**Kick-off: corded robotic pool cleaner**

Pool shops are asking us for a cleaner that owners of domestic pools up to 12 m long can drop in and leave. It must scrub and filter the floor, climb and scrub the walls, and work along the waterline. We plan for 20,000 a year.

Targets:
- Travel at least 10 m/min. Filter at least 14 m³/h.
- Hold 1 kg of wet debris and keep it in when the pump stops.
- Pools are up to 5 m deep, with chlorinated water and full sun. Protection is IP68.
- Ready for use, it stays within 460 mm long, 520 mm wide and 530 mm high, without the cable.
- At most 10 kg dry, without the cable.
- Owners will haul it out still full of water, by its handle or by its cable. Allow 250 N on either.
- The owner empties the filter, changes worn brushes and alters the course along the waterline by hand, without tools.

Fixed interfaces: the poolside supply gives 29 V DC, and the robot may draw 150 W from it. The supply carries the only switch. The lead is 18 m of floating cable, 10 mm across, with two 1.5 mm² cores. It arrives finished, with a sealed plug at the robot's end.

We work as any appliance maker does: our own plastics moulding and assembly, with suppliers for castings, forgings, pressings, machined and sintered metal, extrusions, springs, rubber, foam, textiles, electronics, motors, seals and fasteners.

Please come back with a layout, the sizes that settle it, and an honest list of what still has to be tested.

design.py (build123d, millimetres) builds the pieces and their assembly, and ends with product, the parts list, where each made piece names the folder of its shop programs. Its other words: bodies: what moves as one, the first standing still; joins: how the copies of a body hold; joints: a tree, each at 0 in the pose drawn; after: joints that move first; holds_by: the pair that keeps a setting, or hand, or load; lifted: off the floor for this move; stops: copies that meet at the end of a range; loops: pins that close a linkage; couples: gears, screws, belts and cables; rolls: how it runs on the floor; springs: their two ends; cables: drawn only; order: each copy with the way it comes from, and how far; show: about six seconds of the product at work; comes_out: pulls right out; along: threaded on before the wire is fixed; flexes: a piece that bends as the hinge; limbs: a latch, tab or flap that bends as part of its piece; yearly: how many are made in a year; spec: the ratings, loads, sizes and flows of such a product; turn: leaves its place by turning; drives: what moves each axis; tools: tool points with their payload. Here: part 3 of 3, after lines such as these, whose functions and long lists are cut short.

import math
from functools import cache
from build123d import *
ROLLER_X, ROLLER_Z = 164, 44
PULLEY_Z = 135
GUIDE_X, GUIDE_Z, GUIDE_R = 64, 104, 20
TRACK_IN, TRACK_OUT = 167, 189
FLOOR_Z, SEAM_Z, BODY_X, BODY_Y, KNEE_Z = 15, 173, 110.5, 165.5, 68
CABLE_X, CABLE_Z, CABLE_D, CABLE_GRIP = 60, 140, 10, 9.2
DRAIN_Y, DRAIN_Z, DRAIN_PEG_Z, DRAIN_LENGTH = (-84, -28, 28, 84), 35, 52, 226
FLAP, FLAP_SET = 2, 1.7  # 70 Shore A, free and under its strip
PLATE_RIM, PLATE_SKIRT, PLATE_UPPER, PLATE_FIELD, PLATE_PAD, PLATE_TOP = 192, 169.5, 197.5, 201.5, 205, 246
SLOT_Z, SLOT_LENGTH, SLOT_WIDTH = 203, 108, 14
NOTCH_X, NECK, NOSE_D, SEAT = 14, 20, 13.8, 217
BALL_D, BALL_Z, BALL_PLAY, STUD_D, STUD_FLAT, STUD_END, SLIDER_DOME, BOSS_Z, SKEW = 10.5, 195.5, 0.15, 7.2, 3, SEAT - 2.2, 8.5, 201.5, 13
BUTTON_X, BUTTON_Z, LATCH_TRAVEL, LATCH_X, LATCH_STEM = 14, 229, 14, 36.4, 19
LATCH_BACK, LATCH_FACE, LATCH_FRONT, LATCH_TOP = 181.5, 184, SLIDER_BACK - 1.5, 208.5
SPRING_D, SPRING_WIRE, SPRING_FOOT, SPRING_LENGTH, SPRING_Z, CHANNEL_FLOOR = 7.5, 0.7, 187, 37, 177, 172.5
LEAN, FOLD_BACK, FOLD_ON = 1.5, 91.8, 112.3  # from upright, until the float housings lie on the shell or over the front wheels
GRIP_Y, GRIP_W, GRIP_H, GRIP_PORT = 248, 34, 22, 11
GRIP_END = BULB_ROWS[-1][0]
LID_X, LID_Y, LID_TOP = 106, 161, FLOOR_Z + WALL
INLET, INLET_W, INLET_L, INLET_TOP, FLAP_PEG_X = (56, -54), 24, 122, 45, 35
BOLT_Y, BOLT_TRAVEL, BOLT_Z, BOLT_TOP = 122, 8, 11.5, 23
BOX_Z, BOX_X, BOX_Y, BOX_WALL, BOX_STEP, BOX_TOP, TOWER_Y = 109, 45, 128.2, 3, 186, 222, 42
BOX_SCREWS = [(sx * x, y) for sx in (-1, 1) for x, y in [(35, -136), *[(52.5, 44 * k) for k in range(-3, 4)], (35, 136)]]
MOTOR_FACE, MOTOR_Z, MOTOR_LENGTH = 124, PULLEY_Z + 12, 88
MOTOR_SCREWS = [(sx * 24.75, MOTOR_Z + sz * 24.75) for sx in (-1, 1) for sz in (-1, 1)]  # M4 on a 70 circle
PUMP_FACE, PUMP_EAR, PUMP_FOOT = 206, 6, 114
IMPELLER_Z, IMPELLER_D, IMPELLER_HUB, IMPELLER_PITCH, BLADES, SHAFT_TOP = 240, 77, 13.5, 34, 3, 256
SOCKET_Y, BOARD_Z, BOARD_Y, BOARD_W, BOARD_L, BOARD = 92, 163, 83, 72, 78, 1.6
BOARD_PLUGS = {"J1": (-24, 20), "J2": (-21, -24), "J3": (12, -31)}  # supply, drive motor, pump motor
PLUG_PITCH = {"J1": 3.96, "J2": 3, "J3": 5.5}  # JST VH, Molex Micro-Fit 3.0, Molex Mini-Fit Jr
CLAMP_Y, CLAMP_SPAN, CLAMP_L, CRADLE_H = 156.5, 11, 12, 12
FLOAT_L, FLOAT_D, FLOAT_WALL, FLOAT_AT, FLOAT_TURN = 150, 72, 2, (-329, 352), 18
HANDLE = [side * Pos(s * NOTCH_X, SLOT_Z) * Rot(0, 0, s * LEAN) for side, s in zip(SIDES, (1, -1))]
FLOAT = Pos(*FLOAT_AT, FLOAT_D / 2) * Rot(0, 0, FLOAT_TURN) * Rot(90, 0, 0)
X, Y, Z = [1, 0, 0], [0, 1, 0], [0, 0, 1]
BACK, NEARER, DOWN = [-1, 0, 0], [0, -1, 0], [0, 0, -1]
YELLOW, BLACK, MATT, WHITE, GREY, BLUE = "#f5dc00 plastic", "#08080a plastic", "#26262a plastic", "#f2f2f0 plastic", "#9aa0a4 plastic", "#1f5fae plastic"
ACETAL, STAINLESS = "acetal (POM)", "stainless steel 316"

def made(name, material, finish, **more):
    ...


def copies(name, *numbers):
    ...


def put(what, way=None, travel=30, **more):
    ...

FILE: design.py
def thread(male, d, pitch, start, end):
    return {"male": male, "d": d, "pitch": pitch, "from": start, "to": end}


def route(d, colour, *points):
    return {"d": d, "finish": colour, "through": [["frame", list(at), list(way)] for at, way in points]}


def pad_at(plug, pole):
    x, y = BOARD_PLUGS[plug]
    return -x - pole * PLUG_PITCH[plug], BOARD_Y + y


def leads(pole, colour):
    """One core from the socket to the board, and from the board to each motor."""
    s, under = 1 - 2 * pole, BOARD_Z - BOARD
    (x1, y1), (x2, y2), (x3, y3) = (pad_at(plug, pole) for plug in BOARD_PLUGS)
    x0, y0, low = 0, SOCKET_Y + 2.5 * s, 136 + 3 * pole
    return [route(2, colour, ((x0, y0, BOX_STEP - 13), DOWN), ((x0, y0, 148), DOWN), ((x1 / 2, (y0 + y1) / 2, low), (x1, y1 - y0, 0)), ((x1, y1, 148), Z), ((x1, y1, under), Z)),
            route(1.6, colour, ((x2, y2, under), DOWN), ((x2, y2, 147), DOWN), ((29, 40, low - 4), (0.6, -0.8, 0)), ((37, 12, low - 4), NEARER), ((35, -14, low), (-0.3, -1, 0.1)),
                  ((21, MOTOR_LENGTH - MOTOR_FACE, low + 3), (-0.6, -0.8, 0))),
            route(2, colour, ((x3, y3, under), DOWN), ((x3, y3, 142), DOWN), ((s * 22, 24, PUMP_FOOT + 4.5), NEARER), ((s * 22, 5, PUMP_FOOT + 4.5), NEARER))]


def along_float(x, z=FLOAT_D / 2):
    way = (math.cos(math.radians(FLOAT_TURN)), math.sin(math.radians(FLOAT_TURN)), 0)
    return (FLOAT_AT[0] + x * way[0], FLOAT_AT[1] + x * way[1], z), (-way[0], -way[1], 0)


def roller(n):
    pair = (2 * n - 1, 2 * n)
    return [f"Roller tube-{n}", *copies("Wheel", *pair), *copies("Brush", *pair), *copies("Flange bush", *pair)]


def roller_steps(n):
    ends = ((2 * n - 1, NEARER), (2 * n, Y))
    return [put(f"Roller tube-{n}"), *[put(f"{name}-{k}", way) for name in ("Wheel", "Flange bush") for k, way in ends],
            *[put(f"Brush-{k}", in_place="wound") for k, _ in ends], put(f"Axle-{n}", Y, 420)]


def arm_copies(n):
    return [*[f"{name}-{n}" for name in ("Handle arm", "Float housing", "Handle float", "Ball stud", "Pivot screw")], *copies("Housing screw", 2 * n - 1, 2 * n)]


def latch_steps(n, inward):
    return [put(f"Slider-{n}", inward, 55), put(f"Ball stud-{n}", inward, 55), put(f"Handle latch-{n}", inward, 40), put(f"Latch spring-{n}", inward), put(f"Latch cover-{n}", inward),
            put(copies("Cover screw", 2 * n - 1, 2 * n), inward)]


def hinge(name, at, axis=Y):
    return {"name": name, "type": "hinge", "on": "frame", "moves": name, "at": at, "axis": axis}


GEARMOTOR = "brushed DC gear motor 24 V 25 W, 60 mm flange, 60:1, 52 rpm, 2.5 N m, ball-bearing output, with thermal cut-out"
PUMP_MOTOR = "brushed DC motor 24 V 75 W, 2900 rpm, 0.25 N m, shaft 8 mm, with thermal cut-out"
SOCKET = "sealed panel socket, 2 poles, keyed, 10 A, M20 x 1.5, IP68, with face seal and lock nut"
PLUG = "sealed cable plug, 2 poles, keyed, 10 A, IP68, with coupling nut"
SCREWS = {"TAPPING 4.2x19": ["Post", "Shell"], "TAPPING 4.2x16": ["Pump", "Plate", "Housing"], "TAPPING 3.5x16": ["Box", "Grip", "Pivot"], "TAPPING 3.5x13": ["Clamp", "Pad", "Cover", "Flap"],
          "TAPPING 3.5x9.5": ["Grille", "Cap"], "TAPPING 2.9x9.5": ["Board"], "ISO7045 M3x10": ["Impeller"]}
SLIDE = SLOT_LENGTH / 2 - NECK / 2
GUIDES = [(f"guide {k + 1}", [x * GUIDE_X, y * (TRACK_IN + TRACK_OUT) / 2, GUIDE_Z]) for k, (x, y) in enumerate(((1, -1), (-1, -1), (-1, 1), (1, 1)))]
TRACK_Y = (TRACK_IN + TRACK_OUT) / 2
FOLD = [LEAN - FOLD_BACK, LEAN + FOLD_ON]

product = {
    "name": "Robotic pool cleaner",
    "yearly": 20000,
    "pieces": {
        **made("Body", "ASA", BLACK), **made("Shell", "ASA", BLACK), **made("Right pad", "ASA", MATT), **made("Left pad", "ASA", MATT), **made("Grille", "ASA", YELLOW),
        **made("Side plate", "ASA", YELLOW), **made("Cable plate", "ASA", YELLOW), **made("Slider", ACETAL, YELLOW), **made("Ball stud", "PA6-GF30", YELLOW), **made("Handle latch", ACETAL, YELLOW),
        **made("Latch cover", "ASA", YELLOW), **made("Latch spring", "stainless steel 304", "stainless steel"), **made("Handle arm", "ASA", YELLOW),
        **made("Float housing", "ASA", YELLOW), **made("Handle float", "foam", "white foam"), **made("Grip", "ASA", YELLOW),
        **made("Track", "TPU", GREY), **made("Wheel", ACETAL, WHITE), **made("Flange bush", "PA6", WHITE), **made("Roller tube", "PVC", GREY),
        **made("Brush", "TPE", "#ffb400 plastic"),
        **made("Axle", STAINLESS, "stainless steel"), **made("Pulley", ACETAL, WHITE), **made("Guide wheel", ACETAL, WHITE),
        **made("Drive pin", STAINLESS, "stainless steel"),
        **made("Lid", "ASA", WHITE), **made("Lid latch", ACETAL, YELLOW), **made("Latch cap", ACETAL, WHITE),
        **made("Inlet flap", "silicone", "#d8dcdc plastic"), **made("Drain flap", "silicone", "#5a4630 plastic"),
        **made("Inlet strip", "PP", MATT), **made("Drain strip", "PP", MATT), **made("Trim float", "foam", "white foam"),
        **made("Bag support", STAINLESS, "stainless steel"), **made("Bag panel", "fabric", "white fabric"),
        **made("Bag end", "fabric", "white fabric"), **made("Bag clip", "PP", "#6fb0e6 plastic"),
        **made("Motor box", "PP-GF30", MATT), **made("Box cover", "PP-GF30", MATT), **made("Box gasket", "rubber NBR", "black rubber"), **made("Motor guard", "PP", "#7d838c plastic"),
        **made("Impeller", "PP-GF30", "#efe3b5 plastic"), **made("Board", "FR4", "green"), **made("Cable clamp", "PP-GF30", YELLOW), **made("Cable cradle", "PP-GF30", YELLOW),
        **made("Float half", "PP", BLUE), **made("Float core", "foam", "white foam"),
        "Gearmotor": {"bought": GEARMOTOR, "finish": "aluminium", "grams": 1050,
                      "threads": [thread(False, 4, 0.7, [x, h - MOTOR_Z, 0], [x, h - MOTOR_Z, -10]) for x, h in MOTOR_SCREWS]},

        "Gearmotor shaft": {"bought": GEARMOTOR, "finish": "stainless steel", "grams": 20},
        "Pump motor": {"bought": PUMP_MOTOR, "finish": "blackened steel", "grams": 1200},
        "Pump shaft": {"bought": PUMP_MOTOR, "finish": "stainless steel", "grams": 46, "threads": [thread(False, 3, 0.5, [0, 0, SHAFT_TOP], [0, 0, SHAFT_TOP - 10])]},
        "Bearing inner ring": {"bought": "BEARING 608"}, "Bearing outer ring": {"bought": "BEARING 608"},
        **{f"{shaft} seal": {"bought": "twin-lip shaft seal 8 x 22 x 7, NBR, stainless spring", "material": "rubber NBR", "finish": "black rubber", "grams": 4} for shaft in ("Drive", "Pump")},
        "Screw O-ring": {"bought": "ORING 4x1.5"},
        "Motor screw": {"bought": "washer-head screw M4 x 12, A4, head 10", "material": STAINLESS, "finish": "stainless steel", "grams": 2.4, "threads": [thread(True, 4, 0.7, [0, 0, 0], [0, 0, -12])]},
        "Socket": {"bought": SOCKET, "material": "PA6-GF30", "finish": MATT, "grams": 16,
                   "threads": [thread(True, 20, 1.5, [0, 0, 0], [0, 0, -13]), thread(True, 24, 1.5, [0, 0, 3], [0, 0, 15])]},
        "Socket nut": {"bought": "lock nut M20 x 1.5, polyamide", "material": "PA6-GF30", "finish": MATT, "grams": 2, "threads": [thread(False, 20, 1.5, [0, 0, 0], [0, 0, 5])]},
        "Cable plug": {"bought": PLUG, "material": "PA6-GF30", "finish": MATT, "grams": 10},
        "Plug nut": {"bought": "coupling nut M24 x 1.5, acetal", "material": ACETAL, "finish": WHITE, "grams": 6, "threads": [thread(False, 24, 1.5, [0, 0, 6], [0, 0, 18])]},
        "Supply plug": {"bought": "keyed twist-lock plug, 2 poles, 10 A, IP54, moulded on 18 m of floating cable 2 x 1.5 mm2", "material": "PVC", "finish": MATT,
                        "grams": 28},  # without its cable
        "Grommet": {"bought": "split cable grommet 10 x 30, EPDM", "material": "rubber EPDM", "finish": "black rubber", "grams": 8},
        "Elastic hem": {"bought": "elastic tape 6 mm, sewn to a ring", "material": "rubber EPDM", "finish": "white fabric", "grams": 5},
        "Desiccant": {"bought": "silica gel sachet 20 g", "material": "felt", "finish": "#c9a06a plastic", "grams": 20},
        "Wave washer": {"bought": "wave spring washer 10.5 x 20 x 0.15, free height 1.1, 30 N/mm", "material": "stainless spring steel 301", "finish": "stainless steel", "grams": 0.3},
        **{f"{name} screw": {"bought": size, "material": STAINLESS, "finish": "stainless steel"} for size, names in SCREWS.items() for name in names},
    },
    "bodies": {
        "frame": ["Body-1"],
        "drive": ["Gearmotor shaft-1", "Drive pin-1", "Pulley-1"],
        "front roller": roller(1), "rear roller": roller(2), "idler": ["Pulley-2"],
        **{name: [f"Guide wheel-{k + 1}"] for k, (name, _) in enumerate(GUIDES)},
        "impeller": ["Pump shaft-1", "Bearing inner ring-1", "Impeller-1", "Impeller screw-1"],
        "near slider": ["Slider-1"], "far slider": ["Slider-2"],
        "near latch": ["Handle latch-1"], "far latch": ["Handle latch-2"],
        "handle": ["Grip-1", *copies("Grip screw", 1, 2, 3, 4), *arm_copies(1)], "far arm": arm_copies(2),
        "lid": ["Lid-1", "Bag panel-1", "Elastic hem-1", *[c for name in ("Inlet flap", "Inlet strip", "Bag support", "Bag end", "Bag clip") for c in copies(name, 1, 2)],
                *copies("Flap screw", *range(1, 7))],
        **{f"{side} bolt": [f"{name}-{n}" for name in ("Lid latch", "Latch cap", "Wave washer", "Cap screw")] for side, n in (("far", 1), ("near", 2))},
    },
    "joins": [
        ["Bearing outer ring-1", "Motor box-1", "press"], ["Drive seal-1", "Motor box-1", "press"], ["Pump seal-1", "Motor box-1", "press"],
        ["Bearing inner ring-1", "Pump shaft-1", "press"],  # a push fit on an h6 shaft
        *[[f"Flange bush-{n}", f"Wheel-{n}", "press"] for n in (1, 2, 3, 4)],
        *[[f"Drain strip-{n}", "Body-1", "snap"] for n in (1, 2, 3, 4)], ["Grommet-1", "Cable plate-1", "snap"],
        *[[f"Bag support-{n}", "Lid-1", "press"] for n in (1, 2)],  # their sprung legs also cock in the sockets
        *[join for n in (1, 2) for join in ([f"Bag clip-{n}", "Lid-1", "snap"], [f"Bag end-{n}", "Bag panel-1", "sew"])],
        ["Elastic hem-1", "Bag panel-1", "sew"], ["Float half-1", "Float half-2", "weld"],  # ultrasonic, round the cable
    ],
    "joints": [
        hinge("drive", [0, -TRACK_Y, PULLEY_Z]), hinge("front roller", [ROLLER_X, 0, ROLLER_Z]), hinge("rear roller", [-ROLLER_X, 0, ROLLER_Z]),
        hinge("idler", [0, TRACK_Y, PULLEY_Z]), *[hinge(*guide) for guide in GUIDES], hinge("impeller", [0, 0, IMPELLER_Z], Z),
        *[{"name": f"{side} latch", "type": "slide", "on": "frame", "moves": f"{side} latch", "at": [0, s * LATCH_FACE, BUTTON_Z], "axis": DOWN, "range": [0, LATCH_TRAVEL]}
          for side, s in (("near", -1), ("far", 1))],
        *[{"name": f"{side} slide", "type": "slide", "on": "frame", "moves": f"{side} slider", "at": [NOTCH_X, s * PLATE_UPPER, SLOT_Z], "axis": X,
           "range": [-SLIDE - NOTCH_X, SLIDE - NOTCH_X], "after": {"near latch": LATCH_TRAVEL, "far latch": LATCH_TRAVEL}, "holds_by": [f"Handle latch-{n}", f"Slider-{n}"]}
          for side, s, n in (("near", -1, 1), ("far", 1, 2))],
        {"name": "fold", "type": "ball", "on": "near slider", "moves": "handle", "at": [NOTCH_X, -BALL_Z, SLOT_Z], "axis": Y,
         "range": {"tilt": [-SKEW, SKEW], "lean": [-SKEW, SKEW], "turn": FOLD}, "holds_by": "posed"},  # in water its floats hold it up
        {"name": "spread", "type": "hinge", "on": "handle", "moves": "far arm", "at": list((HANDLE[1] * Pos(0, GRIP_Y, GRIP_END)).position), "axis": X, "range": [0, 2.4], "flexes": "Grip-1"},
        {"name": "lid", "type": "slide", "on": "frame", "moves": "lid", "at": [0, 0, FLOOR_Z], "axis": DOWN, "range": [0, 200], "comes_out": True, "lifted": True,
         "after": {"near bolt": BOLT_TRAVEL, "far bolt": BOLT_TRAVEL}, "holds_by": ["Lid latch-1", "Body-1"]},
        *[{"name": f"{side} bolt", "type": "slide", "on": "lid", "moves": f"{side} bolt", "at": [0, s * BOLT_Y, FLOOR_Z], "axis": [0, -s, 0], "range": [0, BOLT_TRAVEL],
           "holds_by": [f"Wave washer-{n}", "Lid-1"]} for side, s, n in (("far", 1, 1), ("near", -1, 2))],
    ],
    # For the diagonal settings the sliders lock at opposite ends. The handle then folds about the line through its two balls, and springs 10 mm wider under 10 N.
    "loops": [{"between": ["far arm", "far slider"], "type": "ball", "at": [NOTCH_X, BALL_Z, SLOT_Z], "axis": Y}],
    "stops": [
        {"joint": "fold.turn", "at": FOLD[0], "between": ["Float housing-1", "Shell-1"]}, {"joint": "fold.turn", "at": FOLD[1], "between": ["Float housing-1", "Track-1"]},
        *[stop for side, n, plate in (("near", 1, "Side plate-1"), ("far", 2, "Cable plate-1")) for stop in (
            {"joint": f"{side} latch", "at": 0, "between": [f"Handle latch-{n}", f"Latch cover-{n}"]},
            {"joint": f"{side} latch", "at": LATCH_TRAVEL, "between": [f"Handle latch-{n}", plate]},
            *[{"joint": f"{side} slide", "at": s * SLIDE - NOTCH_X, "between": [f"Slider-{n}", plate]} for s in (-1, 1)],
            *[{"joint": f"{side} bolt", "at": at, "between": [f"Lid latch-{3 - n}", "Lid-1"]} for at in (0, BOLT_TRAVEL)])],
        {"joint": "lid", "at": 0, "between": ["Lid-1", "Body-1"]},
    ],
    "couples": [
        {"follows": "front roller", "drive": "drive", "between": ["Wheel-1", "Pulley-1"], "belt": "Track-1"},
        {"follows": "rear roller", "drive": "drive", "between": ["Wheel-3", "Pulley-1"], "belt": "Track-1"},
        {"follows": "idler", "drive": "front roller", "between": ["Pulley-2", "Wheel-2"], "belt": "Track-2"},
        *[{"follows": f"guide {n}", "drive": drive, "between": [f"Guide wheel-{n}", wheel], "belt": f"Track-{(n + 1) // 2}", "crossed": True}
          for n, drive, wheel in ((1, "drive", "Pulley-1"), (2, "drive", "Pulley-1"), (3, "rear roller", "Wheel-4"), (4, "front roller", "Wheel-2"))],
    ],
    "rolls": {"along": X, "wheels": [["front roller", "Brush-1", "Brush-2"], ["rear roller", "Brush-3", "Brush-4"]], "driven_by": "front roller"},
    "springs": [{"copy": f"Latch spring-{n}", "from": ["frame", [0, s * SPRING_Z, SPRING_FOOT]], "to": [f"{side} latch", [0, s * SPRING_Z, SPRING_FOOT + SPRING_LENGTH]]}
                for side, s, n in (("near", -1, 1), ("far", 1, 2))],
    "limbs": [limb for n, s in ((1, 1), (2, -1)) for limb in (
        {"name": f"inlet flap {n}", "of": f"Inlet flap-{n}", "box": [[6, -INLET_L, -1], [40, INLET_L, FLAP + 1]],
         "at": [s * (FLAP_PEG_X + 6), s * INLET[1], INLET_TOP + FLAP / 2], "axis": [0, -s, 0], "range": [0, 60]},
        {"name": f"drain flap {n}", "of": f"Drain flap-{n}", "box": [[6, -DRAIN_LENGTH, -1], [40, DRAIN_LENGTH, FLAP + 1]],
         "at": [s * (BODY_X + FLAP / 2), 0, DRAIN_PEG_Z - 6], "axis": [0, -s, 0], "range": [0, 20]})],
    "drives": [{"joint": "drive", "by": ["Gearmotor-1", "Gearmotor shaft-1"], "rated": 2.5, "peak": 4.7, "speed": 312},  # 14 m/min on the brushes
               {"joint": "impeller", "by": ["Pump motor-1", "Pump shaft-1"], "rated": 0.25, "peak": 0.5, "speed": 17400}],  # 16 m3/h
    "tools": [{"on": "Lid-1", "at": [0, 0, LID_TOP], "payload_kg": 1}],
    # 29 V, 6.2 A from the poolside supply, whose switch is the only stop: floating cable 2 x 1.5 mm2, plug, socket, J1.
    # The cable drops 2.2 V at the running 5.2 A, and the board pulses each motor down to 24 V.
    # 5 V and 3.3 V, 20 mA from the board's regulators: controller, accelerometer, shunt amplifier, comparator and thermistor.
    # Drive motor, 1.2 A, 2.3 A peak: fuse 2.5 A, bridge U3 with its own current limit, J2, two leads of 0.75 mm2.
    # Pump motor, 4 A: fuse 5 A, transistor Q1 over a shunt with amplifier U7, J3, two leads of 1 mm2. Comparator U6 chops it at 8 A, which it draws only at low speed,
    # at a third of the supply's voltage; with the drive's peak that is 5 A from the supply. No brake, encoder or fan.
    "cables": [
        route(CABLE_D, BLUE, ((0, SOCKET_Y, BOX_STEP + 27), Z), ((CABLE_X / 2, 101, 246), (0.95, 0.3, 0)), ((CABLE_X, 110, 213), DOWN), ((CABLE_X, 110, CABLE_Z + 33), DOWN),
              ((CABLE_X, 143, CABLE_Z), Y), ((CABLE_X, 212, CABLE_Z), Y), ((25, 310, 118), (-0.55, 0.8, -0.28)), ((-150, 395, 58), (-1, 0, -0.25)),
              along_float(FLOAT_L / 2 + 3), along_float(-FLOAT_L / 2 - 3), along_float(-FLOAT_L / 2 - 90, 14)),
        *leads(0, "red plastic"), *leads(1, "black plastic"),
    ],
    "order": [
        {"group": "cover", "steps": [put("Box cover-1"), put(["Box gasket-1", "Desiccant-1"], Z)]},
        {"group": "motor unit", "steps": [
            put("Motor box-1"), put("Drive seal-1", NEARER), put("Pump seal-1", DOWN, 125),
            put(["Bearing outer ring-1", "Bearing inner ring-1"], DOWN, 120), put("Socket-1", Z), put("Socket nut-1", DOWN, 80),
            put(["Gearmotor-1", "Gearmotor shaft-1"], path=[[0, 35, 0], [0, 0, -80]]), put(copies("Screw O-ring", 1, 2, 3, 4), NEARER), put(copies("Motor screw", 1, 2, 3, 4), NEARER),
            put(["Pump motor-1", "Pump shaft-1"], DOWN, 155), put(copies("Pump screw", 1, 2, 3, 4), DOWN, 115), put("Board-1", DOWN, 60), put(copies("Board screw", 1, 2, 3, 4), DOWN, 70),
            put("@cover", DOWN), put(copies("Box screw", *range(1, len(BOX_SCREWS) + 1)), DOWN), put("Impeller-1", Z), put("Impeller screw-1", Z)]},
        {"group": "shell", "steps": [put("Shell-1"), put([*copies("Right pad", 1, 2), *copies("Left pad", 1, 2), "Grille-1"], Z),
                                     put(copies("Pad screw", 1, 2, 3, 4), DOWN, 115), put(copies("Grille screw", 1, 2), Z)]},
        {"group": "near side", "steps": [put("Side plate-1"), *latch_steps(1, Y)]},
        {"group": "far side", "steps": [put("Cable plate-1"), *latch_steps(2, NEARER)]},
        {"group": "front roller", "steps": roller_steps(1)}, {"group": "rear roller", "steps": roller_steps(2)},
        {"group": "handle", "steps": [put("Grip-1"), put("Float housing-1", NEARER), put("Float housing-2", Y), put(copies("Grip screw", 1, 2), NEARER, 110),
                                      put(copies("Grip screw", 3, 4), Y, 110), put("Handle float-1", NEARER, 90), put("Handle float-2", Y, 90),
                                      put("Handle arm-1", NEARER, 40), put(copies("Housing screw", 1, 2), Y, 100)]},
        {"group": "bag", "steps": [put("Bag panel-1"), put("Bag end-1", NEARER), put("Bag end-2", Y), put("Elastic hem-1", DOWN)]},
        {"group": "lid", "steps": [put("Lid-1"), put(copies("Lid latch", 1, 2), DOWN), put(copies("Wave washer", 1, 2), Z), put(copies("Latch cap", 1, 2), Z),
                                   put(copies("Cap screw", 1, 2), Z, 45), put(copies("Inlet flap", 1, 2), Z), put(copies("Inlet strip", 1, 2), Z), put(copies("Flap screw", *range(1, 7)), Z),
                                   put(copies("Bag support", 1, 2), Z), put("@bag", Z, 185), put("Bag clip-1", X), put("Bag clip-2", BACK)]},
        {"group": "float", "steps": [put("Float core-1"), put("Float half-1", list(FLOAT.z_axis.direction), 45), put("Float half-2", list(-FLOAT.z_axis.direction), 45)]},
        # The anchor is screwed onto the finished lead, whose plug has first been passed through the cable plate; the plate waits in the nest beside the body.
        {"group": "anchor", "steps": [put("Cable cradle-1"), put("Cable clamp-1", Z), put(copies("Clamp screw", 1, 2), Z, 45)]},
        {"group": "robot", "steps": [
            put("Body-1"), put("Motor guard-1", Z, 90), put("@motor unit", Z, 90), put(copies("Post screw", 1, 2, 3, 4), Z, 170),
            put("Drive pin-1", NEARER, 60), put("Cable plug-1", Z, 80), put("Plug nut-1", Z, 80), put("@anchor", Z, 140),
            put("Drain flap-1", X, 90), put("Drain flap-2", BACK, 90), put(copies("Drain strip", 1, 2), X, 90), put(copies("Drain strip", 3, 4), BACK, 90),
            put("Trim float-1", Z, 110), put("@shell", Z, 110), put(copies("Shell screw", 1, 2, 3, 4), DOWN, 180),
            put(["Pulley-1", *copies("Guide wheel", 1, 2)], NEARER, 40), put(["Pulley-2", *copies("Guide wheel", 3, 4)], Y, 40),
            # The nest holds both rollers on their centres while the tracks are stretched over their flanges, until the plates take the axles.
            put("@front roller", X, 100), put("@rear roller", BACK, 100), put(copies("Track", 1, 2), in_place="wound"),
            put("@near side", NEARER, 70), put("@far side", Y, 70), put(copies("Plate screw", *range(1, 9)), DOWN, 170), put("Grommet-1", Y),
            put("@handle", NEARER, 450), put("Handle arm-2", Y, 40), put(copies("Housing screw", 3, 4), NEARER, 100), put("Pivot screw-1", NEARER), put("Pivot screw-2", Y)]},
        put("@lid"),
        put("@robot", Z, 200, aside={f"{name}-{n}": [0, s * BOLT_TRAVEL, 0] for name in ("Lid latch", "Latch cap", "Wave washer", "Cap screw") for n, s in ((1, -1), (2, 1))}),
        put("@float", Z, 80), put("Supply plug-1", Z),
    ],
    "show": [{"move": {"impeller": 720, "inlet flap 1": 45, "inlet flap 2": 45}, "seconds": 0.8},
             {"move": {"drive": 400, "impeller": 2880}, "seconds": 1.8, "steady": True},
             {"move": {"drive": 0, "impeller": 5040}, "seconds": 1.8, "steady": True},
             {"move": {"fold.turn": 72, "inlet flap 1": 0, "inlet flap 2": 0}, "seconds": 0.9}, {"move": {"fold.turn": 0}, "seconds": 0.9}],
    "spec": {"grams": 8500,
             "volts": 29, "watts": 150, "ip": 68,
             "work": [{"drive": f"{side} latch", "by": "finger", "out": f"{side} latch", "travel": LATCH_TRAVEL} for side in ("near", "far")],
             "loads": [{"joint": "drive", "newton_metres": 2.5}, {"on": "Grip-1", "newtons": 250, "way": Z},  # lifted out still full of water, by its handle
                       {"on": "Cable clamp-1", "newtons": 250, "way": Y, "at": [CABLE_X, CLAMP_Y, CABLE_Z + CABLE_GRIP / 2]}]},  # or by its cable
}
